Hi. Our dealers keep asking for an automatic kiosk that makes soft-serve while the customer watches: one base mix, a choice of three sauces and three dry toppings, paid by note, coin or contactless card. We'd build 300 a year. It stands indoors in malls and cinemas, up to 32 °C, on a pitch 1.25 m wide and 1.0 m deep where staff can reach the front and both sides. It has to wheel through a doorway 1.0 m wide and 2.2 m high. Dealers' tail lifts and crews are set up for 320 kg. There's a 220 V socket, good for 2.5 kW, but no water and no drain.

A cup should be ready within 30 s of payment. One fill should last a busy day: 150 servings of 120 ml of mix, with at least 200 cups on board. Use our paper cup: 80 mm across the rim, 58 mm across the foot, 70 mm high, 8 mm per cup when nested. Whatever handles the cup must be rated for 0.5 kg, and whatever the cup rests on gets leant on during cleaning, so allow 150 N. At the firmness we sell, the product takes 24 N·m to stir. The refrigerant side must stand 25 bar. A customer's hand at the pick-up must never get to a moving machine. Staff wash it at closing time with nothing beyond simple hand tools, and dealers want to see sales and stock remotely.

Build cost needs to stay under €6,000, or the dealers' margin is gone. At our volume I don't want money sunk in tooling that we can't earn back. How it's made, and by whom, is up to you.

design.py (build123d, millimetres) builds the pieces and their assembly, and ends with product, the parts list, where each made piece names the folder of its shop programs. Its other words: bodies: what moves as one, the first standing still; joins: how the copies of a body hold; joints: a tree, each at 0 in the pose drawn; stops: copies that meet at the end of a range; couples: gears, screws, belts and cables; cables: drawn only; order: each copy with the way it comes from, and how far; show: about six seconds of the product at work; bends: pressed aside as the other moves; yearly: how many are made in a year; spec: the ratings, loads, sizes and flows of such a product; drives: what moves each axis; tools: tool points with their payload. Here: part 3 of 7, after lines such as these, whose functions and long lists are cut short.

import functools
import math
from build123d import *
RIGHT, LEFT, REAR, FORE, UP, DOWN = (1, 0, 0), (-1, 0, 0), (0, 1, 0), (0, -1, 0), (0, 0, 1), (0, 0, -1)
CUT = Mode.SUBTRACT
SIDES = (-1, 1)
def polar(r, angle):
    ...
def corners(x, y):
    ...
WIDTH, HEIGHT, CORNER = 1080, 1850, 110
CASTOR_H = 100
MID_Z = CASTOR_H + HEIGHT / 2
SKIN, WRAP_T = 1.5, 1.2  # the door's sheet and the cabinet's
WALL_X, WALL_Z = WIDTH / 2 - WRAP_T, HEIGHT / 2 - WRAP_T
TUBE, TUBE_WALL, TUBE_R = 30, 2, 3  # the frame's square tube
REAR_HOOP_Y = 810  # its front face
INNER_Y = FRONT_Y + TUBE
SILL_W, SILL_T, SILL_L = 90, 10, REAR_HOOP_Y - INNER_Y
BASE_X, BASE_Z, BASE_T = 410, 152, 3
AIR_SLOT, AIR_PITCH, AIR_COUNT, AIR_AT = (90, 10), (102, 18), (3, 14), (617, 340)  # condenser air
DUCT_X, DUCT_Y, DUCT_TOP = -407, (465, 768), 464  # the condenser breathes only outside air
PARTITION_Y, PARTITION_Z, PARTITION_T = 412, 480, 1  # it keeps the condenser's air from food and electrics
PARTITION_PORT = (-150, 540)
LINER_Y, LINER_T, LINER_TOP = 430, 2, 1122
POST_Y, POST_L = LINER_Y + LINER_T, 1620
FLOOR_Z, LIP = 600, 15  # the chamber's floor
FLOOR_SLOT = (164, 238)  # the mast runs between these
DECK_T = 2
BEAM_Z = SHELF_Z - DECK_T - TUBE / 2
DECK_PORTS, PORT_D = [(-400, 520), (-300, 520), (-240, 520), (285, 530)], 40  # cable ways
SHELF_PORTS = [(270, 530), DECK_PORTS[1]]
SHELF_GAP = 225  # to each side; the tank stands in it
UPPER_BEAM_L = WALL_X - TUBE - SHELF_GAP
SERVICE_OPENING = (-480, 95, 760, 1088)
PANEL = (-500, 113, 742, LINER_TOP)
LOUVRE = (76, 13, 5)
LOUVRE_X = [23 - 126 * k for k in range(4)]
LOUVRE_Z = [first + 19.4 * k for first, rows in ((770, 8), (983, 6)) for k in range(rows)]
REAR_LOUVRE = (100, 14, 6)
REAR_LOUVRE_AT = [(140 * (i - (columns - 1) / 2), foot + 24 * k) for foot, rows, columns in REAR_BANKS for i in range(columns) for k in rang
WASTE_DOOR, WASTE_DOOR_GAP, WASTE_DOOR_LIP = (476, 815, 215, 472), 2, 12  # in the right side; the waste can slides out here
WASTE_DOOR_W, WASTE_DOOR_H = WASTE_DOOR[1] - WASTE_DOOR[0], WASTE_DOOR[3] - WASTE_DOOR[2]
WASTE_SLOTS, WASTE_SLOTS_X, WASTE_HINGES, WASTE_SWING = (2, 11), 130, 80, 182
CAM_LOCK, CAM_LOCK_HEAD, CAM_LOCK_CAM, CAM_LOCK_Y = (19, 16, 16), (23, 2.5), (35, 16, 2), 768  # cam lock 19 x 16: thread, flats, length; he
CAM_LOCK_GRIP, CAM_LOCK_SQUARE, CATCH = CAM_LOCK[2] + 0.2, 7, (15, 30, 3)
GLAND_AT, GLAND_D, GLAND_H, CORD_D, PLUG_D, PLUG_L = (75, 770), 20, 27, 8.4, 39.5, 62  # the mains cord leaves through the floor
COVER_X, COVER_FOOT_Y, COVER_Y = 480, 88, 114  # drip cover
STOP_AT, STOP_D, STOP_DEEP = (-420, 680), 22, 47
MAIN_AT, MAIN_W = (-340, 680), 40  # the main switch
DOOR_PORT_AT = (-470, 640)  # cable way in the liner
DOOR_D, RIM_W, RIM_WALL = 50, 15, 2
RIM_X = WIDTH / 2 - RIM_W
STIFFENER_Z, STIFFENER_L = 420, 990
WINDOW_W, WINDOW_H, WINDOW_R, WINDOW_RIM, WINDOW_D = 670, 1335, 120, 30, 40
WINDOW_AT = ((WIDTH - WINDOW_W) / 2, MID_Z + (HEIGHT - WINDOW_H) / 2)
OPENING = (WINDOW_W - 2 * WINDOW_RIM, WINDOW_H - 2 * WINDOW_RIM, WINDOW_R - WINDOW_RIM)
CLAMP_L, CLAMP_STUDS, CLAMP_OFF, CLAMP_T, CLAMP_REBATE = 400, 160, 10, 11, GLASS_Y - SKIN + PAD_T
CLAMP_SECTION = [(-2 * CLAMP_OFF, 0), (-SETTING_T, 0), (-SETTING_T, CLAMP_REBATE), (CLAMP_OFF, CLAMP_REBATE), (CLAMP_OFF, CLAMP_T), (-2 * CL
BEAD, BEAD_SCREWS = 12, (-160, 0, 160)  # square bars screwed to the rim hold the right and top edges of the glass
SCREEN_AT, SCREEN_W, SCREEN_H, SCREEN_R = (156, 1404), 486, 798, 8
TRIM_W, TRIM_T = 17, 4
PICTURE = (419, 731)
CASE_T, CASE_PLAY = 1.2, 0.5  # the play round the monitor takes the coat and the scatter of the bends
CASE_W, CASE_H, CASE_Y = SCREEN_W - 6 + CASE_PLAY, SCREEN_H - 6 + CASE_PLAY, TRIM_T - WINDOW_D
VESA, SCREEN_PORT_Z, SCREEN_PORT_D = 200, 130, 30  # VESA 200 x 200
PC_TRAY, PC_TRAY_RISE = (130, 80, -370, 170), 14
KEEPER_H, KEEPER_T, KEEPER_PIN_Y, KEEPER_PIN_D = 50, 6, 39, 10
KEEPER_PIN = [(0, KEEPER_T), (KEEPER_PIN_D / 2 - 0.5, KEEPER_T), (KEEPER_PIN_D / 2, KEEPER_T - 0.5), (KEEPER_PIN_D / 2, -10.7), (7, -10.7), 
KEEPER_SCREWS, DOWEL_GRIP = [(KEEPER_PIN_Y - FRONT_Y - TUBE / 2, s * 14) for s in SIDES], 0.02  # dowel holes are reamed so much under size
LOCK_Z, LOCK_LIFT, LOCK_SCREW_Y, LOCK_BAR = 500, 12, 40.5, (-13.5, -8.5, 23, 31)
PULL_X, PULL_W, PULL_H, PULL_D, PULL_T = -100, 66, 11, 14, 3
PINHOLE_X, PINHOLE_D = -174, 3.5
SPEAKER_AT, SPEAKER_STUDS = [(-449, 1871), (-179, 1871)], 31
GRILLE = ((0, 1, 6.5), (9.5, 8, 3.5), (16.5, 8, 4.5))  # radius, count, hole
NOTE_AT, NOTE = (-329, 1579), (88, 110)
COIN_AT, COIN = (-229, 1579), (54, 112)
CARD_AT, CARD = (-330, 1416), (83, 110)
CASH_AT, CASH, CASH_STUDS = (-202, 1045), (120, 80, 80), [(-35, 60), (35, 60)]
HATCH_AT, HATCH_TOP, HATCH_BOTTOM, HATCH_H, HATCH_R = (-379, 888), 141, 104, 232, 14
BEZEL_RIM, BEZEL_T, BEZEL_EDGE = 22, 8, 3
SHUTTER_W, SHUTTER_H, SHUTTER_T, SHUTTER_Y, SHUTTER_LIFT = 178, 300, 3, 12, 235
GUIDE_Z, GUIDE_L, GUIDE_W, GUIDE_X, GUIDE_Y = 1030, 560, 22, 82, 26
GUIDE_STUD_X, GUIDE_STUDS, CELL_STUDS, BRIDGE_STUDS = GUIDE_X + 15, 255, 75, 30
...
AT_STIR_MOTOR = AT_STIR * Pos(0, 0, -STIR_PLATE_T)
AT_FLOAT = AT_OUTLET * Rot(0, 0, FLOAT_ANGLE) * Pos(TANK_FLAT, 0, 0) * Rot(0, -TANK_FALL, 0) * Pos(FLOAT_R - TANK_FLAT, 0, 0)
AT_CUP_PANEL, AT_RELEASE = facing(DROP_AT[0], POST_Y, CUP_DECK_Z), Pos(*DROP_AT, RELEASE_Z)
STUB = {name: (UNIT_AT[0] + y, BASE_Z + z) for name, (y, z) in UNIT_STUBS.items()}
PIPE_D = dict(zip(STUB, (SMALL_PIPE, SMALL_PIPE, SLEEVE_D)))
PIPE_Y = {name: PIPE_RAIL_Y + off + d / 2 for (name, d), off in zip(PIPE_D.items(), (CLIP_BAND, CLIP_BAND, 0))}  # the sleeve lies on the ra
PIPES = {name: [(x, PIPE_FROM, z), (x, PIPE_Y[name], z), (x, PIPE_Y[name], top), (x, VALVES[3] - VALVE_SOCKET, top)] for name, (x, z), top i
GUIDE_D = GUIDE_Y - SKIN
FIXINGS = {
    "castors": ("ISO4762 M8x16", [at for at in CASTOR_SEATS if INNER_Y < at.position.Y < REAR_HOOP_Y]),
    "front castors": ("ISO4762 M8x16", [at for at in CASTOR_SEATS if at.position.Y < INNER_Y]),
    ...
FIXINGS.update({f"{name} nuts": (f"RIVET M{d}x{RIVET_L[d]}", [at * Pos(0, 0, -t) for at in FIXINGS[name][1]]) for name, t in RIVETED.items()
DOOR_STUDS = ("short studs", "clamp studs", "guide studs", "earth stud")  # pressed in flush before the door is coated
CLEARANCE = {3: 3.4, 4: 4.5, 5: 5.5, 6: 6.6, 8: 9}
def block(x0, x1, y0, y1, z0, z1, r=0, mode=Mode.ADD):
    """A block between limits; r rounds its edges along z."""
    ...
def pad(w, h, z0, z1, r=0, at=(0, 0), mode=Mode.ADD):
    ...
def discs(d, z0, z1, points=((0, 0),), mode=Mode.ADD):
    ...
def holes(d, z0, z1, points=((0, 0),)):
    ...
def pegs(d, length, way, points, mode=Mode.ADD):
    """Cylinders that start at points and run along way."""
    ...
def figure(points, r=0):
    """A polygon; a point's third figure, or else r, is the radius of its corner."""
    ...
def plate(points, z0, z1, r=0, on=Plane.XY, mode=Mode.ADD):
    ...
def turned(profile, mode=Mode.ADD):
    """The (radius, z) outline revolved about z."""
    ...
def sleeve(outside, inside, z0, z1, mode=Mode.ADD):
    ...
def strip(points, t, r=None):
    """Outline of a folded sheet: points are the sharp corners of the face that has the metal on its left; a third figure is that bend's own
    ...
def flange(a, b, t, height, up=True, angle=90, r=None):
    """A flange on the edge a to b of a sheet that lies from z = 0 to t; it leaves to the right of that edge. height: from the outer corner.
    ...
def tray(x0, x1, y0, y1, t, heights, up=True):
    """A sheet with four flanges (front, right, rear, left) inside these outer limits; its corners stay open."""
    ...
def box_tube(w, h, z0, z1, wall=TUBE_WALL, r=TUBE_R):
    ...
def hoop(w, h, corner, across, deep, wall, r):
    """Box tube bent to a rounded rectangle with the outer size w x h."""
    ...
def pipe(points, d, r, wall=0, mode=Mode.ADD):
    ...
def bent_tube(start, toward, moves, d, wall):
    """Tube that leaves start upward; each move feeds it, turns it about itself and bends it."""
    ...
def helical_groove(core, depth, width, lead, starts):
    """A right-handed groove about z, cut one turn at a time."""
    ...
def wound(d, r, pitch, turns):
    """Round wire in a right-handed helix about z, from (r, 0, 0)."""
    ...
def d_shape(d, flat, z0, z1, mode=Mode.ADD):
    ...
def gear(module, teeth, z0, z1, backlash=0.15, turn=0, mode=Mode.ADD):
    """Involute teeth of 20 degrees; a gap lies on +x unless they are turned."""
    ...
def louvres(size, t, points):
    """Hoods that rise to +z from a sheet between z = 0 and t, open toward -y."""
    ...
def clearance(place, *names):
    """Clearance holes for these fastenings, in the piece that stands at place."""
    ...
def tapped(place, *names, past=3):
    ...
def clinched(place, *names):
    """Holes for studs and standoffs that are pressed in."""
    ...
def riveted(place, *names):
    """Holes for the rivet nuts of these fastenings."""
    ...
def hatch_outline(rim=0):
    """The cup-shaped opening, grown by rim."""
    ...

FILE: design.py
def make_duct_cheek():
    sill = CASTOR_H + WRAP_T + SILL_T + 1
    with BuildPart() as cheek:
        plate([(-WALL_X, sill), (-BASE_X - 1, sill), (-BASE_X - 1, BASE_Z + 4), (DUCT_X, BASE_Z + 4), (DUCT_X, DUCT_TOP), (-WALL_X, DUCT_TOP)], 0, WRAP_T)
        pad(2 * WALL_X, 2 * WALL_Z, 0, WRAP_T, CORNER - WRAP_T, (0, MID_Z), Mode.INTERSECT)
    return cheek.part


def make_duct_roof():
    with BuildPart() as roof:
        block(-WALL_X, DUCT_X, DUCT_Y[0] - WRAP_T, DUCT_Y[1], 0, WRAP_T)
    return roof.part


def make_partition():
    floor, depth, post = CASTOR_H + WRAP_T - PARTITION_Z, REAR_HOOP_Y + TUBE - 0.5 - PARTITION_Y, WALL_X - TUBE - 0.5
    with BuildPart() as wall:
        plate(strip([(0, floor + SILL_T + 1), (0, 0), (depth, 0)], PARTITION_T), -WALL_X, WALL_X, on=Plane.YZ)
        plate([(-WALL_X, floor, CORNER - WRAP_T), (WALL_X, floor, CORNER - WRAP_T), (WALL_X, TUBE), (-WALL_X, TUBE)], -depth, PARTITION_T, on=Plane.XZ, mode=Mode.INTERSECT)
        block(-BASE_X - 1, BASE_X + 1, -PARTITION_T, 0, floor, BASE_Z - PARTITION_Z, mode=CUT)
        with Locations((0, -PARTITION_Y, 0)):
            add(partition_ways(post), mode=CUT)
        riveted(AT_PARTITION, "level sensor", "rail foot")
    return wall.part


def partition_ways(post):
    """What passes the partition's roof: posts, hoop, cables, hoses, the level sensor's nose and the pipes."""
    with BuildPart(mode=Mode.PRIVATE) as ways:
        for s in SIDES:
            for y in (POST_Y, REAR_HOOP_Y):
                block(s * post, s * WIDTH, y - 0.5, y + TUBE + 0.5, 0, PARTITION_T)
        discs(PORT_D, 0, PARTITION_T, [GLAND_AT, PARTITION_PORT])
        discs(HOSE_D + 2, 0, PARTITION_T, [HOSE_WAY[-1][:2], BED_DRAIN_AT])
        discs(16, 0, PARTITION_T, [LEVEL_AT])
        for name, d in PIPE_D.items():
            pad(d + 4, 60, 0, PARTITION_T, d / 2 + 1, (STUB[name][0], PIPE_Y[name] - d / 2 + 28))
    return ways.part


def make_pipe_rail():
    (x0, x1), foot = PIPE_RAIL_X, PARTITION_Z + PARTITION_T + 2 * SKIN
    with BuildPart() as rail:
        block(x0, x1, foot, LINER_TOP - 2, 0, SKIN)
        flange((x0, foot), (x1, foot), SKIN, 32)
        flange((x1, foot + 36), (x1, LINER_TOP - TUBE - 4), SKIN, 20)
        flange((x0, LINER_TOP - TUBE - 4), (x0, foot + 36), SKIN, 20)
        clearance(AT_PIPE_RAIL, "rail foot", "rail head")
        riveted(AT_PIPE_RAIL, "pipe clips")
    return rail.part


def make_waste_stand():
    front, rear = [WASTE_AT[1] + s * (WASTE[1] / 2 - 1) for s in SIDES]
    with BuildPart() as stand:
        block(*STAND_X, front, rear, 0, SKIN)
        flange((STAND_FEET[0], front), (STAND_FEET[1], front), SKIN, WASTE_AT[2] - BASE_Z, up=False)
        flange((STAND_FEET[1], rear), (STAND_FEET[0], rear), SKIN, WASTE_AT[2] - BASE_Z, up=False)
        flange((STAND_X[0], WASTE_AT[1] + STAND_STOP[0] / 2), (STAND_X[0], WASTE_AT[1] - STAND_STOP[0] / 2), SKIN, STAND_STOP[1])
    return stand.part


def frame_tube(length):
    with BuildPart() as tube:
        box_tube(TUBE, TUBE, -length / 2, length / 2)
    return tube.part


def make_post():
    return frame_tube(POST_L)


def make_side_rail():
    return frame_tube(REAR_HOOP_Y - POST_Y - TUBE)


def make_beam():
    return frame_tube(2 * (WALL_X - TUBE))


def make_rear_beam():
    with BuildPart() as beam:
        add(make_beam())
        riveted(AT_REAR_BEAM, "rail head")
    return beam.part


def make_upper_beam():
    with BuildPart() as beam:
        add(frame_tube(UPPER_BEAM_L))
        riveted(AT_UPPER_BEAMS[1], "topping panel")
    return beam.part


def deck_blank(ports):
    """A deck between the side skins, notched for the posts."""
    half = [(WALL_X - TUBE - 0.5, POST_Y), (WALL_X - TUBE - 0.5, POST_Y + TUBE + 0.5), (WALL_X, POST_Y + TUBE + 0.5), (WALL_X, REAR_HOOP_Y)]
    plate(half + [(-x, y) for x, y in half[::-1]], 0, DECK_T)
    holes(PORT_D, 0, DECK_T, ports)

def make_freezer_deck():
    with BuildPart() as deck:
        deck_blank(DECK_PORTS)
        holes(HOSE_D, 0, DECK_T, [BED_DRAIN_AT])
        riveted(AT_DECK, "bed")
        clinched(AT_DECK, "tray studs")
    return deck.part


def make_shelf():
    with BuildPart() as shelf:
        deck_blank(SHELF_PORTS)
        block(-SHELF_GAP, SHELF_GAP, 0, REAR_HOOP_Y - TUBE, 0, DECK_T, 100, CUT)
        riveted(AT_SHELF, "bottle rack")
    return shelf.part


def make_liner():
    lip, (x0, x1, z0, z1) = FLOOR_SLOT[1] - LINER_Y + LINER_T, SERVICE_OPENING
    with BuildPart() as liner:
        plate(strip([(0, LINER_TOP - FLOOR_Z), (0, 0), (lip, 0), (lip, LIP)], LINER_T), -WALL_X, WALL_X, on=Plane.YZ)
        plate([(x0, z0 - FLOOR_Z), (x1, z0 - FLOOR_Z), (x1, z1 - FLOOR_Z), (x0, z1 - FLOOR_Z)], -LINER_T, 0, 8, Plane.XZ, CUT)
        pegs(STOP_D + 0.3, LINER_T, REAR, [(x, 0, z - FLOOR_Z) for x, z in (STOP_AT, MAIN_AT)], CUT)
        pegs(PORT_D, LINER_T, REAR, [(DOOR_PORT_AT[0], 0, DOOR_PORT_AT[1] - FLOOR_Z)], CUT)
        holes(HOSE_D + 6, -LINER_T, 0, [(DRAIN_AT[0], DRAIN_AT[1] - LINER_Y)])
        riveted(AT_LINER, "louvred panel", "pedestal")
        clearance(AT_LINER, "cabinet earth")
    return liner.part


def make_louvred_panel():
    with BuildPart() as panel:
        block(*PANEL, 0, SKIN)
        louvres(LOUVRE, SKIN, [(x, z) for x in LOUVRE_X for z in LOUVRE_Z])
        clearance(AT_PANEL, "louvred panel")
    return panel.part


def make_rear_panel():
    with BuildPart() as panel:
        pad(2 * WALL_X - 2, 2 * WALL_Z - 2, 0, WRAP_T, CORNER - WRAP_T - 1, (0, MID_Z))
        louvres(REAR_LOUVRE, WRAP_T, REAR_LOUVRE_AT)
        clearance(AT_REAR_PANEL, "rear panel", "panel earth")
    return panel.part


def make_waste_door():
    h = WASTE_DOOR_H / 2 - 2 * WRAP_T
    with BuildPart() as door:
        block(0, WASTE_DOOR_W, -h, h, 0, WRAP_T)
        flange((8, -h), (WASTE_DOOR_W - 12, -h), WRAP_T, WASTE_DOOR_LIP, up=False)
        flange((WASTE_DOOR_W - 12, h), (8, h), WRAP_T, WASTE_DOOR_LIP, up=False)
        with BuildSketch():
            with Locations((WASTE_SLOTS_X, 0)), GridLocations(*AIR_PITCH, *WASTE_SLOTS):
                SlotOverall(*AIR_SLOT)
            with Locations((CAM_LOCK_Y - WASTE_DOOR[0], 0)):
                add(lock_section(0.2))
        extrude(amount=WRAP_T, mode=CUT)
    return door.part


def lock_section(play=0):
    """The cam lock's barrel, with its two flats."""
    with BuildSketch(mode=Mode.PRIVATE) as section:
        Circle((CAM_LOCK[0] + play) / 2)
        Rectangle(2 * CAM_LOCK[0], CAM_LOCK[1] + play, mode=Mode.INTERSECT)
    return section.sketch


def make_waste_catch():
    with BuildPart() as catch:
        plate([(0, -CATCH[1] / 2, 3), (CATCH[0], -CATCH[1] / 2), (CATCH[0], CATCH[1] / 2), (0, CATCH[1] / 2, 3)], 0, CATCH[2])
    return catch.part


def make_drip_cover():
    top, edge = FLOOR_Z - BASE_Z - WRAP_T, FLOOR_SLOT[0] - COVER_Y
    with BuildPart() as cover:
        plate(strip([(COVER_FOOT_Y - COVER_Y, 0), (0, 0), (0, top), (edge, top), (edge, top + LIP)], WRAP_T), -COVER_X, COVER_X, on=Plane.YZ)
        clearance(AT_COVER, "drip cover")
    return cover.part


def make_keeper():
    with BuildPart() as keeper:
        block(KEEPER_PIN_Y - INNER_Y + 3, 9, -KEEPER_H / 2, KEEPER_H / 2, 0, KEEPER_T, 2)
        holes(KEEPER_PIN_D + 0.2, 0, KEEPER_T)
        for at in KEEPER_SCREWS:
            pad(6, 10, 0, KEEPER_T, 2.9, at, CUT)  # slots to set it to its hook
    return keeper.part


def make_keeper_pin():
    with BuildPart() as pin:
        turned(KEEPER_PIN)
    return pin.part


def make_basin():
    (x0, x1, z0, z1), (y0, y1) = BASIN, BASIN_Y
    with BuildPart() as basin:
        plate(strip([(y0, z1 - z0), (y0, 0), (y1, 0), (y1, z1 - z0)], BASIN_T), x0 + BASIN_T, x1 - BASIN_T, on=Plane.YZ)
        holes(DRAIN_D + 0.2, 0, BASIN_T, [DRAIN_AT])
    return basin.part


def make_basin_end():
    w, h = BASIN_Y[1] - BASIN_Y[0], BASIN[3] - BASIN[2]
    with BuildPart() as end:
        plate([(0, 0, 2 * BASIN_T), (w, 0, 2 * BASIN_T), (w, h), (0, h)], 0, BASIN_T)
    return end.part


def make_pedestal():
    (y0, y1), top = BASIN_Y, BASIN[2] - FLOOR_Z - BASIN_T
    with BuildPart() as pedestal:
        plate(strip([(y0 - 22, 0), (y0 + BASIN_T, 0), (y0 + BASIN_T, top), (y1 - BASIN_T, top), (y1 - BASIN_T, 0), (y1 + 22, 0)], BASIN_T), *PEDESTAL_X, on=Plane.YZ)
        holes(DRAIN_D + 12, top, top + BASIN_T, [DRAIN_AT])
        clearance(AT_PEDESTAL, "pedestal")
    return pedestal.part


def round_tube(d, wall, length):
    with BuildPart() as tube:
        sleeve(d, d - 2 * wall, 0, length)
    return tube.part


def make_drain():
    return round_tube(DRAIN_D, 1, DRAIN_L)


# ---- Door
def make_door_rim():
    with BuildPart() as rim:
        hoop(WIDTH, HEIGHT, CORNER, RIM_W, DOOR_D, RIM_WALL, RIM_WALL)
        riveted(AT_RIM, "lock", "door clip", "beads")
        pegs(PINHOLE_D, RIM_WALL, DOWN, [(PINHOLE_X, (HEIGHT - RIM_W) / 2, DOOR_D / 2)], CUT)  # vents the tube
        pegs(19.2, RIM_W, RIGHT, [(RIM_X, LOCK_Z - MID_Z, 0)], CUT)
    return rim.part


def make_door_skin():
    with BuildPart() as skin:
        with BuildSketch():
            with Locations((0, MID_Z)):
                RectangleRounded(2 * RIM_X, HEIGHT - 2 * RIM_W, CORNER - RIM_W)
            with Locations(WINDOW_AT):
                RectangleRounded(*OPENING, mode=CUT)
            with Locations(HATCH_AT):
                add(figure(hatch_outline(1)), mode=CUT)
            for at, (w, h) in ((NOTE_AT, NOTE), (COIN_AT, COIN), (CARD_AT, CARD)):
                with Locations(at):
                    RectangleRounded(w + 1, h + 1, 3, mode=CUT)
            for radius, count, d in GRILLE:
                with Locations(*SPEAKER_AT), PolarLocations(radius, count):
                    Circle(d / 2, mode=CUT)
        extrude(amount=SKIN)
        clearance(AT_SKIN, "bezel")
        clinched(AT_SKIN, *DOOR_STUDS)
    return skin.part


def make_door_stiffener():
    return frame_tube(STIFFENER_L)


def make_window_frame():
    with BuildPart() as rim:
        hoop(WINDOW_W, WINDOW_H, WINDOW_R, WINDOW_RIM, WINDOW_D, SKIN, TUBE_R)
    return rim.part


def make_door_pull():
    with BuildPart() as pull:
        plate(strip([(-PULL_W / 2, PULL_D), (-PULL_W / 2, 0), (PULL_W / 2, 0), (PULL_W / 2, PULL_D)], PULL_T), -PULL_H / 2, PULL_H / 2, on=Plane.XZ)
    return pull.part


def make_glass_clamp():
    with BuildPart() as clamp:
        plate(CLAMP_SECTION, -CLAMP_L / 2, CLAMP_L / 2, on=Plane.XZ)
        holes(CLEARANCE[4], 0, CLAMP_T, [(-CLAMP_OFF, s * CLAMP_STUDS) for s in SIDES])
    return clamp.part


def make_glass_bead():
    with BuildPart() as bead:
        pad(BEAD, CLAMP_L, 0, BEAD)
        holes(CLEARANCE[4], 0, BEAD, [(0, y) for y in BEAD_SCREWS])
    return bead.part


def make_screen_case():
    with BuildPart() as case:
        tray(-CASE_W / 2, CASE_W / 2, -CASE_H / 2, CASE_H / 2, CASE_T, [-CASE_Y] * 4, up=False)
        pad(*PICTURE, 0, CASE_T, 1.5, mode=CUT)
        clearance(AT_CASE, "case left", "case right")
    return case.part


def make_screen_trim():
    with BuildPart() as trim:
        pad(SCREEN_W, SCREEN_H, 0, TRIM_T, SCREEN_R)
        pad(SCREEN_W - 2 * TRIM_W, SCREEN_H - 2 * TRIM_W, 0, TRIM_T, 2, mode=CUT)
    return trim.part


def make_computer_tray():
    (outer, inner, y0, y1), top = PC_TRAY, PC_TRAY_RISE - TRAY_T
    with BuildPart() as hat:
        plate(strip([(-outer, 0), (-inner, 0), (-inner, top), (inner, top), (inner, 0), (outer, 0)], TRAY_T), -y1, -y0, on=Plane.XZ)
        holes(SCREEN_PORT_D, top, PC_TRAY_RISE, [(0, SCREEN_PORT_Z)])
        clearance(AT_PC_TRAY, "monitor")
        riveted(AT_PC_TRAY, "computer")
    return hat.part


def make_cash_box():
    w, h, d = CASH
    with BuildPart() as box:
        plate(strip([(h / 2, -d), (-h / 2, -d), (-h / 2, 0), (CASH_STUDS[0][1] + 12, 0)][::-1], CASE_T), -w / 2, w / 2, on=Plane.YZ)
        holes(CLEARANCE[4], -CASE_T, 0, CASH_STUDS)
    return box.part


def make_cash_box_side():
    h, d = CASH[1:]
    with BuildPart() as side:
        plate([(-h / 2, -d, 2 * CASE_T), (h / 2, -d), (h / 2, 0), (-h / 2, 0, 2 * CASE_T)], 0, CASE_T)
    return side.part


def make_hatch_bezel():
    with BuildPart() as bezel:
        plate(hatch_outline(BEZEL_RIM), 0, BEZEL_T)
        plate(hatch_outline(), 0, BEZEL_T, mode=CUT)
        fillet(bezel.faces().sort_by(Axis.Z)[-1].edges(), BEZEL_EDGE)
        clearance(AT_BEZEL, "bezel")
    return bezel.part


def make_shutter():
    with BuildPart() as shutter:
        pad(SHUTTER_W, SHUTTER_H, 0, SHUTTER_T, 3)
        holes(9, 0, SHUTTER_T, [(x, GUIDE_Z - SHUTTER_Z + z - lift) for (x, z), lift in zip(SHUTTER_EYES, (0, SHUTTER_LIFT))])  # seen by the end sensors
        clearance(AT_SHUTTER, "rack")
    return shutter.part


def make_shutter_guide():
    with BuildPart() as guide:
        block(0, GUIDE_W, -GUIDE_L / 2, GUIDE_L / 2, -GUIDE_D, 0)
        with BuildSketch(Plane.YZ):
            with Locations((0, SKIN - SHUTTER_Y + SHUTTER_T / 2)):
                SlotOverall(SHUTTER_H + SHUTTER_LIFT + GROOVE_W / 2, GROOVE_W)
        extrude(amount=GROOVE_DEEP, mode=CUT)
        holes(CLEARANCE[4], -GUIDE_D, 0, [(GUIDE_STUD_X - GUIDE_X, s * y) for s in SIDES for y in (GUIDE_STUDS, CELL_STUDS, BRIDGE_STUDS)])
        pegs(4, GUIDE_W, RIGHT, [(0, s * off, SKIN - BEAM_Y) for s in SIDES for off in BEAM_OFF], CUT)
    return guide.part


def make_shutter_bridge():
    with BuildPart() as bridge:
        pad(2 * (GUIDE_X + GUIDE_W), 88, 0, BRIDGE_T, 4)
        block(-20, 20, 0, DOOR_BLOCK_Z + 45, 0, BRIDGE_T, 4)
        holes(CLEARANCE[4], 0, BRIDGE_T, corners(GUIDE_STUD_X, BRIDGE_STUDS))
        holes(GEAR_BOSS, 0, BRIDGE_T, [(PINION_X, 0)])
        clearance(AT_BRIDGE, "shutter motor")
        tapped(AT_BRIDGE, "shutter eyes", "door block")
    return bridge.part


def make_rack():
    lean, m = math.tan(math.radians(20)), SHUTTER_MODULE
    gap = [(x, s * (RACK_PITCH / 4 + 0.075 - x * lean)) for s in SIDES for x in (-1.1 * m, 1.25 * m)[::s]]
    with BuildPart() as rack:
        with BuildSketch():
            with Locations(((RACK_BACK - m) / 2, 0)):
                Rectangle(RACK_BACK + m, RACK_L)
            with Locations(*[(0, RACK_GAP + k * RACK_PITCH) for k in range(-31, 31)]):
                add(figure(gap), mode=CUT)
        extrude(amount=RACK_T)
        tapped(AT_RACK, "rack")
    return rack.part


def make_pinion():
    with BuildPart() as pinion:
        discs(PINION_HUB, *PINION_Z[:2])
        gear(SHUTTER_MODULE, SHUTTER_TEETH, *PINION_Z[1:])
        d_shape(*PRESS_D, PINION_Z[0], PINION_Z[2], CUT)
    return pinion.part


def make_cell_plate():
    w = GUIDE_X + GUIDE_W
    with BuildPart() as front:
        block(-w, w, CELL_FOOT, CELL_ROOF + CELL_T, 0, CELL_T, 4)
        block(1 - CELL_W / 2, CELL_W / 2 - 1, CELL_SILL + CELL_T, GUIDE_Z, 0, CELL_T, 4, CUT)
        clearance(AT_CELL, "guide studs")
        tapped(AT_CELL, "guard switch")
    return front.part


def make_cell_roof():
    """With the left wall."""
    w = CELL_W / 2
    with BuildPart() as roof:
        plate(strip([(-w, CELL_SILL), (-w, CELL_ROOF), (w + CELL_T, CELL_ROOF)], CELL_T), 0, CELL_Y - GUIDE_Y - CELL_T, on=Plane.XZ)
        block(*CELL_TAB[:2], -CELL_TAB[2], CELL_TAB[2], CELL_ROOF, CELL_ROOF + CELL_T, 4)
        holes(GEAR_BOSS, CELL_ROOF, CELL_ROOF + CELL_T)
        clearance(AT_DRUM, "drum motor")
        tapped(AT_DRUM, "drum eye")
    return roof.part


def make_cell_sill():
    """With the right wall."""
    w, top = CELL_W / 2, CELL_SILL + CELL_T
    with BuildPart() as sill:
        plate(strip([(w, CELL_ROOF), (w, top), (-w, top)], CELL_T), 0, CELL_Y - GUIDE_Y - CELL_T, on=Plane.XZ)
        holes(2 * CELL_NOTCH, CELL_SILL, top)
        with Locations(Pos(0, 0, CELL_SILL) * Rot(0, 0, 180)):
            Cylinder(CELL_EYE_NOTCH[0], CELL_T, CELL_EYE_NOTCH[1], align=None, mode=CUT)
    return sill.part


def make_drum():
    with BuildPart() as drum:
        with BuildSketch(Plane.XY.offset(DRUM_Z[0])):
            for d, mode in ((DRUM_D, Mode.ADD), (DRUM_D - 2 * DRUM_T, CUT)):
                Circle(d / 2, mode=mode)
                Rectangle(d, DRUM_D, align=(Align.CENTER, Align.MIN), mode=mode)
            with Locations((0, DRUM_LAND)):
                Rectangle(DRUM_D, DRUM_D, align=(Align.CENTER, Align.MIN), mode=CUT)
        extrude(amount=DRUM_Z[1] - DRUM_Z[0])
    return drum.part


def make_drum_top():
    """A half disc: its sensor changes state at each half turn."""
    with BuildPart() as top:
        discs(DRUM_D - 2 * DRUM_T - 0.2, 0, DRUM_TOP_T)
        block(-DRUM_D, DRUM_D, 0, DRUM_D, 0, DRUM_TOP_T, mode=CUT)
        discs(26, 0, DRUM_TOP_T)
        holes(GEAR_SHAFT + 0.2, 0, DRUM_TOP_T)
        holes(9, 0, DRUM_TOP_T, [(x, y) for x, y in GEARBOX_HOLES if y < 0])  # the driver reaches the motor's screws through these
    return top.part


def make_drum_hub():
    with BuildPart() as hub:
        turned(DRUM_HUB)
        tapped(AT_DRUM_SHAFT, "drum hub", past=0.5)
    return hub.part


# ---- Cup carrier
def make_web():
    (x0, x1), low, high = WEB_X, BASE_Z + 2 * WEB_T, WEB_TOP - 2 * WEB_T
    with BuildPart() as web:
        plate([(-400, low), (400, low), (x1, 235), (x1, high), (x0, high), (x0, 235)], 0, WEB_T)
        flange((-400, low), (400, low), WEB_T, WEB_FOOT)
        flange((x1, high), (x0, high), WEB_T, 38, up=False)
        for x in (-270, -90, 90, 270):
            pad(150, 66, 0, WEB_T, 15, (x, 222), CUT)
        holes(NEMA23[3] + 0.2, 0, WEB_T, [(BELT_X[0], BELT_Z)])
        pad(16, CLEARANCE[6], 0, WEB_T, 3.2, (BELT_X[1], BELT_Z), CUT)  # slot to tighten the belt
        holes(CLEARANCE[6], 0, WEB_T, [(x, DOG_AT[1]) for x in BUFFER_X])
        tapped(AT_WEB, "rail", "traverse motor", "traverse eye", "fixed end")
        clearance(AT_WEB, "web")
    return web.part


def make_web_brace():
    low = 2 * WEB_T
    with BuildPart() as brace:
        plate([(0, low), (BRACE_D, low), (BRACE_D, 24), (14, BRACE_H), (0, BRACE_H)], 0, WEB_T)
        flange((low, low), (BRACE_D, low), WEB_T, BRACE_FOOT)
        clearance(AT_BRACES[0], "braces")
    return brace.part


def make_chain_trough():
    front, rear = CHAIN_Y - TROUGH_W / 2, CHAIN_Y + TROUGH_W / 2
    with BuildPart() as trough:
        plate(strip([(front, CHAIN_H), (front, 0), (rear, 0), (rear, CHAIN_H)], SKIN), *TROUGH_X, on=Plane.YZ)
        clearance(Pos(0, 0, WEB_TOP), "fixed end")
    return trough.part


def make_chain_arm():
    with BuildPart() as arm:
        plate(strip([(CARRIAGE_Y, 24), (CARRIAGE_Y, 0), (CHAIN_Y + TROUGH_W / 2, 0)], CHAIN_ARM_T), CHAIN_X[1], 420, on=Plane.YZ)
        clearance(Pos(0, 0, CHAIN_Z[1]), "chain arm")
        tapped(Pos(0, 0, CHAIN_Z[1]), "moving end")
    return arm.part


def make_carriage():
    low, high = LIFT_MOTOR_Z + 2 * PLATE_T, LIFT_HEAD_Z - 2 * PLATE_T
    with BuildPart() as carriage:
        plate([(378, low), (460, low), (474, 166), (513, 166), (525, 182), (525, 594), (472, 594), (460, high), (378, high)], 0, PLATE_T)
        flange((SCREW_X - 26, low), (SCREW_X + 26, low), PLATE_T, CARRIAGE_Y - SCREW_Y + 24)
        flange((SCREW_X + 20, high), (SCREW_X - 20, high), PLATE_T, CARRIAGE_Y - SCREW_Y + 16)
        pegs(NEMA17[3] + 0.3, PLATE_T, REAR, [(SCREW_X, LIFT_MOTOR_Z, CARRIAGE_Y - SCREW_Y)], CUT)
        pegs(LIFT_SEAT, PLATE_T, FORE, [(SCREW_X, LIFT_HEAD_Z, CARRIAGE_Y - SCREW_Y)], CUT)
        pad(44, 100, 0, PLATE_T, 10, (414, 480), CUT)
        holes(4, 0, PLATE_T, [DOG_AT, *LIFT_STOPS])
        tapped(AT_CARRIAGE, "lift rail", "lift eye", "plug block", "chain arm", "mast clip")
        clearance(AT_CARRIAGE, "carriage", "grip", "lift motor")
    return carriage.part


def make_belt_grip():
    with BuildPart() as grip:
        block(-GRIP_L / 2, GRIP_L / 2, 0, GRIP_D, -GRIP_H, 0)
        block(-GRIP_L / 2, GRIP_L / 2, 0, GRIP_STEP, 0, BELT_T)
        holes(3, -GRIP_H, BELT_T, [(s * 8, 4) for s in SIDES])
        pegs(4, GRIP_D, REAR, [(s * 19, 0, -GRIP_H / 2) for s in SIDES], CUT)
    return grip.part


def make_grip_cap():
    with BuildPart() as cap:
        pad(GRIP_L, GRIP_D, BELT_T, BELT_T + GRIP_CAP_T, at=(0, GRIP_D / 2 + 0.3))
        for k in range(GRIP_TEETH):
            pad(GRIP_GROOVE[0], GRIP_D, BELT_T, BELT_T + GRIP_GROOVE[1], 1.5, (BELT_PITCH * (k - GRIP_TEETH // 2), GRIP_STEP - 0.5 + GRIP_D / 2), CUT)
        clearance(AT_GRIP, "grip cap")
    return cap.part


def make_lift_slide():
    low, right = NUT_Z + 2 * PLATE_T, MAST_X + MAST_W / 2
    with BuildPart() as slide:
        plate([(SCREW_X - 22, low), (455, low), (455, MAST_FOOT), (right, MAST_FOOT), (right, 418), (455, 418), (455, 392), (SCREW_X - 22, 380)], 0, PLATE_T)
        flange((SCREW_X - 22, low), (SCREW_X + 22, low), PLATE_T, SLIDE_Y - SCREW_Y + 16)
        with BuildSketch(Plane((SCREW_X - 20, NUT_Z, SLIDE_Y - SCREW_Y), x_dir=RIGHT, z_dir=REAR)):
            SlotCenterToCenter(40, 8.8)  # the fork passes the screw
        extrude(amount=PLATE_T, mode=CUT)
        clearance(AT_SLIDE, "slide", "slide clip", "lift nut")
    return slide.part


def make_mast():
    with BuildPart() as mast:
        box_tube(MAST_W, MAST_D, MAST_FOOT, BRACKET_Z - BRACKET_T)
        pegs(14, TUBE_WALL, RIGHT, [(-MAST_W / 2, 0, z) for z in MAST_PORTS], CUT)
        riveted(AT_MAST, "bracket front", "bracket rear")
    return mast.part


def make_bracket_plate():
    with BuildPart() as top:
        block(BRACKET_TIP - PIVOT_X + 1.5, MAST_X + MAST_W / 2 - PIVOT_X, -MAST_D / 2, MAST_D / 2, -BRACKET_T, 0, 2)
        holes(22.1, -BRACKET_T, 0)
        holes(9, -BRACKET_T, 0, [(SWING_CENTRES, 0)])
        holes(STOP_PIN_D - DOWEL_GRIP, -BRACKET_T, 0, [(STOP_PIN_R, 0)])
        for x, y in corners(NEMA17[2] / 2, NEMA17[2] / 2):
            pad(6, 3.6, -BRACKET_T, 0, 1.7, (SWING_CENTRES + x, y), CUT)  # slots to tighten the belt
        clearance(AT_PIVOT, "hub")
        tapped(AT_PIVOT, "swing eye")
    return top.part


def bracket_cheek(foot, side):
    """A side of the cover, in the frame of its sloping floor."""
    top = [(AT_BRACKET_COVER.inverse() * Pos(x, 0, z)).position for x, z in ((MAST_X + 8, 746), (MAST_X + 8, BRACKET_Z), (BRACKET_TIP, BRACKET_Z), (BRACKET_TIP, BRACKET_TIP_Z + 7))]
    plate([(3, foot), (BRACKET_FLOOR, foot), *[(p.X, p.Z) for p in top]], side * MAST_D / 2, side * (MAST_D / 2 + BRACKET_SKIN), on=Plane.XZ)


def make_bracket_cover():
    t = BRACKET_SKIN
    y, start = MAST_D / 2 - t, 2 * t * math.tan(math.radians(45 - BRACKET_SLOPE / 2))
    with BuildPart() as cover:
        block(start, BRACKET_FLOOR, -y, MAST_D / 2, 0, t)
        flange((start, y), (start, 1 - y), t, BRACKET_Z - BRACKET_TIP_Z, angle=90 - BRACKET_SLOPE)
        flange((3, -y), (BRACKET_FLOOR, -y), t, 4)
        bracket_cheek(4, 1)
        clearance(AT_BRACKET_COVER, "bracket front")
    return cover.part


def make_bracket_cheek():
    with BuildPart() as cheek:
        bracket_cheek(0, -1)
        clearance(AT_BRACKET_COVER, "bracket rear")
    return cheek.part


def make_swing_hub():
    with BuildPart() as hub:
        turned(HUB)
        tapped(AT_PIVOT, "hub")
    return hub.part


def make_outer_spacer():
    return round_tube(OUTER_SPACER[0], (OUTER_SPACER[0] - OUTER_SPACER[1]) / 2, OUTER_SPACER[2])


def make_inner_spacer():
    return round_tube(INNER_SPACER[0], (INNER_SPACER[0] - INNER_SPACER[1]) / 2, INNER_SPACER[2])


def make_swing_shaft():
    with BuildPart() as shaft:
        turned(SWING_SHAFT)
        tapped(AT_PIVOT, "arm")
    return shaft.part

def make_arm_floor():
    stop = math.degrees(math.asin(STOP_PIN_D / 2 / STOP_PIN_R)) + 0.1
    first, last = -SWING[1] - stop, -SWING[0] + stop
    with BuildPart() as floor:
        plate([(*ARM_NOSE_AT, NOSE_R + ARM_WALL), (*ARM_KNEE_AT, ARM_BEND + ARM_WALL), (ARM_HEEL, -ARM_W / 2, ARM_BEND + ARM_WALL), (ARM_HEEL, ARM_W / 2)], 0, ARM_FLOOR)
        holes(40, 0, ARM_FLOOR)
        with Locations(Rot(0, 0, first)):
            Cylinder(SECTOR_R, 2 * ARM_FLOOR, last - first, align=None, mode=CUT)  # the stop pin's way
        holes(12.4, 0, ARM_FLOOR, [(-REACH, 0)])
        holes(SPIN_PORT_D, 0, ARM_FLOOR, [SPIN_PORT_AT])
        with Locations(*[AT_ARM.inverse() * at for at in FIXINGS["spin motor"][1]]):
            CounterSinkHole(CLEARANCE[3] / 2, 3.45, ARM_FLOOR, 90)
        clearance(AT_ARM, "well")
        tapped(AT_ARM, "cup eye")
    return floor.part


def make_arm_front():
    with BuildPart() as wall:
        plate(strip([ARM_SEAM, ARM_KNEE_AT, (ARM_HEEL, -ARM_W / 2), (ARM_HEEL, ARM_W / 2 - ARM_WALL)], ARM_WALL, ARM_BEND), ARM_FLOOR, ARM_H)
        clearance(AT_ARM, "arm front")
    return wall.part


def make_arm_back():
    with BuildPart() as wall:
        plate(strip([(ARM_HEEL, ARM_W / 2), ARM_NOSE_AT, ARM_SEAM], ARM_WALL, NOSE_R), ARM_FLOOR, ARM_H)
        clearance(AT_ARM, "arm rear")
    return wall.part


def make_arm_yoke():
    top = BRACKET_Z + SHAFT_TOP - ARM_Z
    with BuildPart() as yoke:
        plate(strip([(-53, ARM_FLOOR), (-33, ARM_FLOOR), (-33, top), (33, top), (33, ARM_FLOOR), (53, ARM_FLOOR)], YOKE_T), -20, 20, on=Plane.YZ)
        holes(13.2, top, top + YOKE_T)
        clearance(AT_ARM, "arm")
    return yoke.part


def make_arm_lid():
    y, heel = ARM_W / 2 - 3 * ARM_WALL, ARM_HEEL - ARM_WALL - 0.3
    slant = lambda at: -ARM_KNEE - (at + ARM_W / 2) * math.tan(math.radians(ARM_SLANT)) + 2.2
    with BuildPart() as lid:
        plate([(slant(-y), -y, 3), (heel, -y, 2), (heel, y), (slant(y), y, 8.5)], 0, ARM_WALL)
        flange((6 - ARM_KNEE, -y), (heel - 5, -y), ARM_WALL, 14, up=False)
        flange((heel - 5, y), (24 - ARM_NOSE, y), ARM_WALL, 14, up=False)
        holes(2 * SEAT_R + 3, 0, ARM_WALL, [(-REACH, 0)])
        with Locations((-REACH, 0)):
            holes(EYE_PANE, 0, ARM_WALL, [polar(CUP_EYE_WINDOW, CUP_EYE_ANGLE)])
        riveted(AT_ARM_LID, "arm front", "arm rear")
    return lid.part


def make_sensor_pane():
    with BuildPart() as pane:
        discs(EYE_PANE - 0.1, 0, ARM_WALL)
    return pane.part


def make_motor_pot():
    with BuildPart() as pot:
        sleeve(POT_D, POT_D - 2 * POT_WALL, 0, POT_H - CAP_T)
        holes(POT_SEAT[0], 0, POT_SEAT[1])
    return pot.part


def make_pot_cap():
    with BuildPart() as cap:
        turned(CAP)
        holes(WEEP_D, -CAP_T, CAP_T)  # it drains the pot, and a hook pulls the cap by it
    return cap.part


def make_cup_seat():
    with BuildPart() as seat:
        turned(SEAT)
        d_shape(*SPIN_D, 0, SPIN_SOCKET, CUT)
    return seat.part


def make_seat_well():
    with BuildPart() as well:
        turned(WELL)
        sleeve(2 * WELL_MOAT[1], 2 * WELL_MOAT[0], WELL_MOAT[2], ARM_H, CUT)
        tapped(AT_SEAT, "well")
    return well.part


# ---- Freezer; the barrel's pieces lie along z, from its face
def make_freezer_bed():
    front, rear = BED_Y
    with BuildPart() as bed:
        plate(strip([(front, BED_RIM), (front, 0), (rear, 0), (rear, BED_RIM)], BED_T), *BED_X, on=Plane.YZ)
        holes(DRAIN_D + 0.2, 0, BED_T, [BED_DRAIN_AT])
        clearance(AT_BED, "bed")
    return bed.part


def make_bed_dam():
    front, rear = BED_Y[0] + BED_T, BED_Y[1] - BED_T
    with BuildPart() as dam:
        plate([(front, BED_T, BED_T), (rear, BED_T, BED_T), (rear, BED_RIM), (front, BED_RIM)], 0, BED_T)
    return dam.part


def make_bed_drain():
    return round_tube(DRAIN_D, 1, BED_DRAIN_L)


def make_tank_cheek():
    height = AXIS_H + TANK_H
    with BuildPart() as cheek:
        block(-CHEEK_L, 0, 0, height, 0, BED_T)
        pad(CHEEK_L - 50, height - 90, 0, BED_T, 15, (-CHEEK_L / 2, height / 2), CUT)
        clearance(AT_CHEEKS[0], "valves")
    return cheek.part


def make_barrel_flange():
    w, n, top = FLANGE_W / 2, NECK_W / 2, ACTUATOR_PIN_Z + 18
    half = [(w, -AXIS_H), (w, w, 10), (n, w, 10), (n, top, 4)]
    with BuildPart() as face:
        plate(half + [(-x, *rest) for x, *rest in half[::-1]], 0, FLANGE_T)
        holes(BARREL_D + 0.3, 0, FLANGE_T)
        holes(8, 0, FLANGE_T, corners(STUDS, STUDS))
    return face.part


def make_actuator_lug():
    with BuildPart() as lug:
        plate([(-PISTON_OFF, -13), (13, -13, 6), (13, 13, 6), (-PISTON_OFF, 13)], 0, LUG_T)
        holes(PIN_D + 0.2, 0, LUG_T)
    return lug.part


def make_barrel():
    with BuildPart() as barrel:
        sleeve(BARREL_D, BARREL_BORE, 0, BARREL_L)
        pegs(FEED_D + 0.1, BARREL_D, REAR, [(0, 0, FEED_Z)], CUT)
    return barrel.part


def make_barrel_helix():
    with BuildPart() as helix:
        wound(HELIX_WIRE, HELIX_R, HELIX_PITCH, HELIX_TURNS)
    return helix.part


def make_jacket():
    with BuildPart() as jacket:
        sleeve(JACKET_D, JACKET_D - 2 * JACKET_WALL, 0, JACKET_L)
        pegs(GAS_SOCKET[0] + 0.1, JACKET_D, RIGHT, [(0, 0, z - FLANGE_T) for z in GAS_Z], CUT)
    return jacket.part


def make_jacket_ring():
    with BuildPart() as ring:
        sleeve(JACKET_D, BARREL_D + 0.3, 0, RING_T)
    return ring.part


def make_end_cover():
    with BuildPart() as cover:
        turned(END_COVER)
        pegs(TELL_TALE[0], PILOT_D, FORE, [(0, 0, TELL_TALE[1])], CUT)
    return cover.part


def make_saddle():
    with BuildPart() as saddle:
        block(-55, 55, -AXIS_H, TANK_H, 0, SADDLE_T)
        pad(76, 56, 0, SADDLE_T, 12, (0, 88), CUT)
        holes(PILOT_D + 0.3, 0, SADDLE_T)
        holes(CLEARANCE[8], 0, SADDLE_T, REDUCER_BOLTS)
    return saddle.part


def make_feed_pipe():
    r = FEED_SEAT[0] / 2
    with BuildPart() as feed:
        sleeve(FEED_D, FEED_D - 2 * FEED_WALL, 0, FEED_L)
        turned([(0, FEED_L - FEED_SEAT[1]), (r, FEED_L - FEED_SEAT[1]), (r, FEED_L - FEED_LEAD_IN[1]), (r + FEED_LEAD_IN[0], FEED_L), (0, FEED_L)], CUT)  # with a lead-in for the O-ring
    return feed.part


def make_gas_socket():
    return round_tube(*GAS_SOCKET)


def make_gas_pipe():
    return round_tube(LARGE_PIPE, PIPE_WALL, GAS_L)


def copper_pipe(points, d, r=PIPE_R):
    with BuildPart() as line:
        pipe(points, d, r, PIPE_WALL)
    return line.part


def from_start(points):
    return [tuple(a - b for a, b in zip(p, points[0])) for p in points]


def make_liquid_pipe():
    return copper_pipe(from_start(PIPES["liquid"]), SMALL_PIPE)


def make_hot_gas_pipe():
    return copper_pipe(from_start(PIPES["hot gas"]), SMALL_PIPE)


def make_suction_pipe():
    return copper_pipe(from_start(PIPES["suction"]), LARGE_PIPE)


def make_beater_shaft():
    r, (front, rear) = BEATER_D / 2, BEATER_CHAMFERS
    with BuildPart() as shaft:
        turned([(0, BEATER_FROM), (r - front, BEATER_FROM), (r, BEATER_FROM + front), (r, BEATER_TO - rear), (r - rear, BEATER_TO), (0, BEATER_TO)])
        with Locations((0, 0, SQUARE_FROM)), PolarLocations(SQUARE / 2, 4):
            Box(BEATER_D, 2 * BEATER_D, BEATER_TO - SQUARE_FROM, align=(Align.MIN, Align.CENTER, Align.MIN), mode=CUT)
        pegs(PIN_D - DOWEL_GRIP, BEATER_D, RIGHT, [(-r, 0, DRIVE_PIN_Z)], CUT)
    return shaft.part


def make_spider():
    with BuildPart() as spider:
        with BuildSketch():
            Circle(15)
            with PolarLocations((BAR_R + BAR[0] / 2) / 2, 3):
                Rectangle(BAR_R + BAR[0] / 2, 16)
            with PolarLocations(BAR_R + 1, 3):
                Rectangle(BAR[0] + 2, BAR[1] + 0.2, mode=CUT)
            Circle(BEATER_D / 2 + 0.1, mode=CUT)
        extrude(amount=SPIDER_T)
    return spider.part


def make_scraper_bar():
    with BuildPart() as bar:
        pad(*BAR, 0, BAR_L)
    return bar.part


def make_beater_flight():
    with BuildPart() as flight:
        wound(FLIGHT_WIRE, FLIGHT_R, FLIGHT_PITCH, FLIGHT_TURNS)
    return flight.part


def make_scraper():
    with BuildPart() as scraper:
        plate(SCRAPER, 0, SCRAPER_L)
    return scraper.part


def blunt_cuts():
    """For each end of the flight: the middle of the cut, where it touches the core, and the way that it runs out."""
    face, end, _ = PUSHER_Z
    along = math.sqrt(((PUSHER_CORE + BLUNT_W) / 2) ** 2 - (BLUNT_W / 2) ** 2) + 0.1
    return [Rot(0, 0, 360 * (flank - PUSHER_START) / PUSHER_LEAD) * Pos(along, side * BLUNT_W / 2, z) for z, flank, side in ((face, face + BLUNT, -1), (end, end - BLUNT + PUSHER_FLIGHT, 1))]


def make_pusher():
    (face, end, heel), r, hub = PUSHER_Z, PUSHER_BORE / 2, PUSHER_CORE / 2 - 0.1
    with BuildPart() as pusher:
        turned([(r, face), (PUSHER_D / 2, face), (PUSHER_D / 2, end), (hub, end), (hub, heel), (r, heel)])
        helical_groove(PUSHER_CORE, PUSHER_D / 2, PUSHER_LEAD - PUSHER_FLIGHT, PUSHER_LEAD, [PUSHER_START + k * PUSHER_LEAD for k in range(PUSHER_TURNS + 2)])
        pad(PUSHER_CORE + 2, PIN_D + 0.2, DRIVE_PIN_Z - PIN_D / 2, heel, mode=CUT)  # it slides onto the shaft's cross pin
        with BuildSketch(*blunt_cuts()):
            with Locations((PUSHER_D / 4, 0)):
                SlotCenterToCenter(PUSHER_D / 2, BLUNT_W)
        extrude(amount=BLUNT_DEPTH, both=True, mode=CUT)
    return pusher.part


def make_head():
    w = FLANGE_W / 2
    with BuildPart() as head:
        plate(corners(w, w)[:2] + corners(w, w)[:1:-1], 0, HEAD_T, 12, Plane.XZ)
        block(-HEAD_BOSS / 2, HEAD_BOSS / 2, -HEAD_D, -HEAD_T, HEAD_FOOT, w)
        with BuildSketch(Plane.XZ):
            Circle(HEAD_GROOVE[1] / 2)
            Circle(HEAD_GROOVE[0] / 2, mode=CUT)
        extrude(amount=HEAD_GROOVE[2], mode=CUT)
        pegs(BUSH_SEAT, BUSH_L, FORE, [(0, 0, 0)], CUT)
        pegs(PORT, PISTON_OFF, FORE, [(0, 0, PORT_AT)], CUT)
        pegs(STUD_HOLE, HEAD_T, FORE, [(x, 0, z) for x, z in corners(STUDS, STUDS)], CUT)
        holes(PISTON_BORE, -w, w, [(0, -PISTON_OFF)])
        with BuildPart(mode=Mode.PRIVATE) as relief:
            rise = (RELIEF_D - PISTON_BORE) / 2 / math.tan(math.radians(RELIEF_ANGLE))
            turned([(0, -rise), (PISTON_BORE / 2, -rise), (RELIEF_D / 2, 0), (PISTON_BORE / 2, rise), (0, rise)])
        with Locations((0, -PISTON_OFF, PORT_AT)):
            add(relief.part, mode=CUT)
        with Locations((0, -PISTON_OFF, w)):
            CounterSinkHole(PISTON_BORE / 2, PISTON_BORE / 2 + 1, 3, 60)  # lead-in for the O-rings
        tapped(AT_HEAD, "nozzle", "barrel probe")
    return head.part


def make_piston():
    with BuildPart() as piston:
        turned(PISTON)
        for z in PISTON_GROOVES:
            sleeve(PISTON_BORE, PISTON_GROOVE[0], z - PISTON_GROOVE[1] / 2, z + PISTON_GROOVE[1] / 2, CUT)
        pegs(PIN_D + 0.2, PISTON_BORE, RIGHT, [(-PISTON_BORE / 2, 0, PISTON_PIN_Z)], CUT)
    return piston.part


def make_nozzle():
    with BuildPart() as nozzle:
        pad(HEAD_BOSS, HEAD_D - HEAD_T - 1, 0, NOZZLE_T, 3, (0, -1.2))
        plate([polar((15, 8)[k % 2], 30 * k) for k in range(12)], 0, NOZZLE_T, 1.6, mode=CUT)
        holes(CLEARANCE[4], 0, NOZZLE_T, NOZZLE_SCREWS)
    return nozzle.part


# ---- Mix tank; z is measured from the underside of its base
def bowl_outline():
    r, rise = TANK_D / 2, (TANK_D / 2 - TANK_FLAT) * math.tan(math.radians(TANK_FALL))
    return strip([(CASING_D / 2, TANK_TOP), (r, TANK_TOP, 4), (r, TANK_FLOOR + rise), (TANK_FLAT, TANK_FLOOR), (0, TANK_FLOOR)], TANK_T, TANK_R)


def make_tank_bowl():
    with BuildPart() as bowl:
        turned(bowl_outline())
        holes(FEED_D + 0.2, 0, TANK_TOP)
        holes(STANDPIPE_D + 0.2, 0, TANK_TOP, [STIR_AT])
        with Locations(AT_TANK.inverse() * AT_FLOAT):
            Cylinder(FLOAT_D / 2 + 0.1, 10, mode=CUT)
    return bowl.part


def make_tank_casing():
    return round_tube(CASING_D, CASING_T, TANK_TOP - TANK_T - TANK_BASE_T)


def tank_ways(top):
    """What passes the tank's base and the foam on it."""
    holes(FEED_D + 0.4, 0, top)
    holes(COIL_D + 2, 0, top, COIL_TAILS)
    holes(FLOAT_WELL, 0, top, [polar(FLOAT_R, FLOAT_ANGLE)])
    x0, x1, y0, y1 = STIR_WINDOW
    block(STIR_AT[0] - y1, STIR_AT[0] - y0, STIR_AT[1] + x0, STIR_AT[1] + x1, 0, top, 5, CUT)
    riveted(AT_TANK, "stir plate")


def make_tank_base():
    with BuildPart() as base:
        discs(CASING_D + 6, 0, TANK_BASE_T)
        tank_ways(TANK_BASE_T)
    return base.part


def make_tank_coil():
    with BuildPart() as coil:
        bent_tube(COIL_START, COIL_WAY, COIL, COIL_D, PIPE_WALL)
    return coil.part


def make_stir_plate():
    with BuildPart() as mount:
        block(*STIR_PLATE, 0, STIR_PLATE_T, 6)
        holes(GEAR_BOSS, 0, STIR_PLATE_T)
        clearance(AT_STIR_MOTOR, "stir motor", "stir plate")
    return mount.part


def make_spigot():
    with BuildPart() as spigot:
        turned(SPIGOT)
        sleeve(FEED_D, SPIGOT_GROOVE[0], SPIGOT_GROOVE_Z - SPIGOT_GROOVE[1] / 2, SPIGOT_GROOVE_Z + SPIGOT_GROOVE[1] / 2, CUT)
    return spigot.part


def make_air_tube():
    with BuildPart() as tube:
        sleeve(10, 8, 0, AIR_TUBE_L)
        pegs(3.2, 6, RIGHT, [(0, 0, 10)], CUT)  # meters the mix
    return tube.part


def make_standpipe():
    length = STANDPIPE_Z[1] - STANDPIPE_Z[0]
    with BuildPart() as standpipe:
        sleeve(STANDPIPE_D, STANDPIPE_D - 4, 0, length)
        holes(STANDPIPE_SEAT[0], length - STANDPIPE_SEAT[1], length)
    return standpipe.part


def make_stir_bush():
    with BuildPart() as bush:
        turned(STIR_BUSH)
    return bush.part


def make_stir_shaft():
    with BuildPart() as shaft:
        discs(GEAR_SHAFT, STIR_FROM, STIR_TO)
        block(-GEAR_SHAFT, GEAR_SHAFT, GEAR_FLAT, GEAR_SHAFT, STIR_FROM, COUPLING_L + 3, mode=CUT)
        block(-GEAR_SHAFT, GEAR_SHAFT, GEAR_FLAT, GEAR_SHAFT, STIR_TO - COUPLING_L, STIR_TO, mode=CUT)
    return shaft.part


def make_coupling():
    with BuildPart() as coupling:
        discs(COUPLING_D, 0, COUPLING_L)
        chamfer(coupling.edges().filter_by(GeomType.CIRCLE), 0.5)
        d_shape(*SLIP_D, 0, COUPLING_L, CUT)
    return coupling.part


def make_paddle():
    with BuildPart() as paddle:
        pipe(PADDLE, PADDLE_D, 2 * PADDLE_D)
    return paddle.part


def make_tank_lid():
    with BuildPart() as lid:
        turned(strip(LID, LID_T, LID_BEND))
        holes(CLEARANCE[6], 0, LID_T)
        holes(UV_D + 0.3, 0, LID_T, [UV_AT])
    return lid.part


# ---- Cups
def make_cup_panel():
    (x0, x1), t, top = CUP_PANEL_X, PANEL_T, CUP_PANEL_TOP - CUP_DECK_Z - 2 * PANEL_T
    beam, (left, right) = BEAM_Z - CUP_DECK_Z, [s * CUP_ARM_W / 2 - STACK_R for s in SIDES]
    with BuildPart() as panel:
        plate([(x0, t), (x1, t), (x1, beam + 15), (right, beam + 90), (right, top), (left, top), (left, beam + 90), (x0, beam + 15)], 0, t)
        flange((x0, t), (x1, t), t, CUP_PANEL_D)
        flange((right, top), (left, top), t, POST_Y - DROP_AT[1] + 15)
        flange((x1, 25), (x1, beam - 25), t, PANEL_RIB, up=False)
        flange((x0, beam - 25), (x0, 25), t, PANEL_RIB, up=False)
        with Locations(AT_CUP_PANEL.inverse() * AT_RELEASE * Pos(0, 0, RELEASE_GAP)):
            holes(CUP[1] + 6, 0, t)
            holes(CAM_PIN + 0.4, 0, t, [polar(CAM_OFF, a) for a in CAM_ANGLES])
            holes(GEAR_BOSS, 0, t, [(-STACK_R, 0)])
        clearance(AT_CUP_PANEL, "cup panel", "carousel motor", "posts above", "carousel pivot")
        tapped(AT_CUP_PANEL, "carousel eye")
    return panel.part


def make_release_plate():
    with BuildPart() as floor:
        plate([(112, -24), (112, 24), (46, 76), (-46, 98), (-80, 62), (-80, 23), (-54, 23), (-54, -23), (-80, -23), (-80, -62), (-40, -76), (46, -76)], -RELEASE_T, 0, 4)
        holes(90.2, -RELEASE_T, 0)
        holes(GEAR_BOSS, -RELEASE_T, 0, [(CAM_OFF, 0)])
        holes(CAM_PIN + 0.4, -RELEASE_T, 0, [polar(CAM_OFF, a) for a in CAM_ANGLES[1:]])
        with Locations(*[AT_RELEASE.inverse() * at for at in FIXINGS["cam motor"][1]]):
            CounterSinkHole(CLEARANCE[4] / 2, 4.6, RELEASE_T, 90)
        clearance(AT_RELEASE, "posts below")
        tapped(AT_RELEASE, "cam eye")
    return floor.part


def make_ring_gear():
    with BuildPart() as ring:
        turned(RING)
        gear(CAM_MODULE, RING_TEETH, -RELEASE_T, CAM_FACE, 0.1, mode=Mode.INTERSECT)
    return ring.part
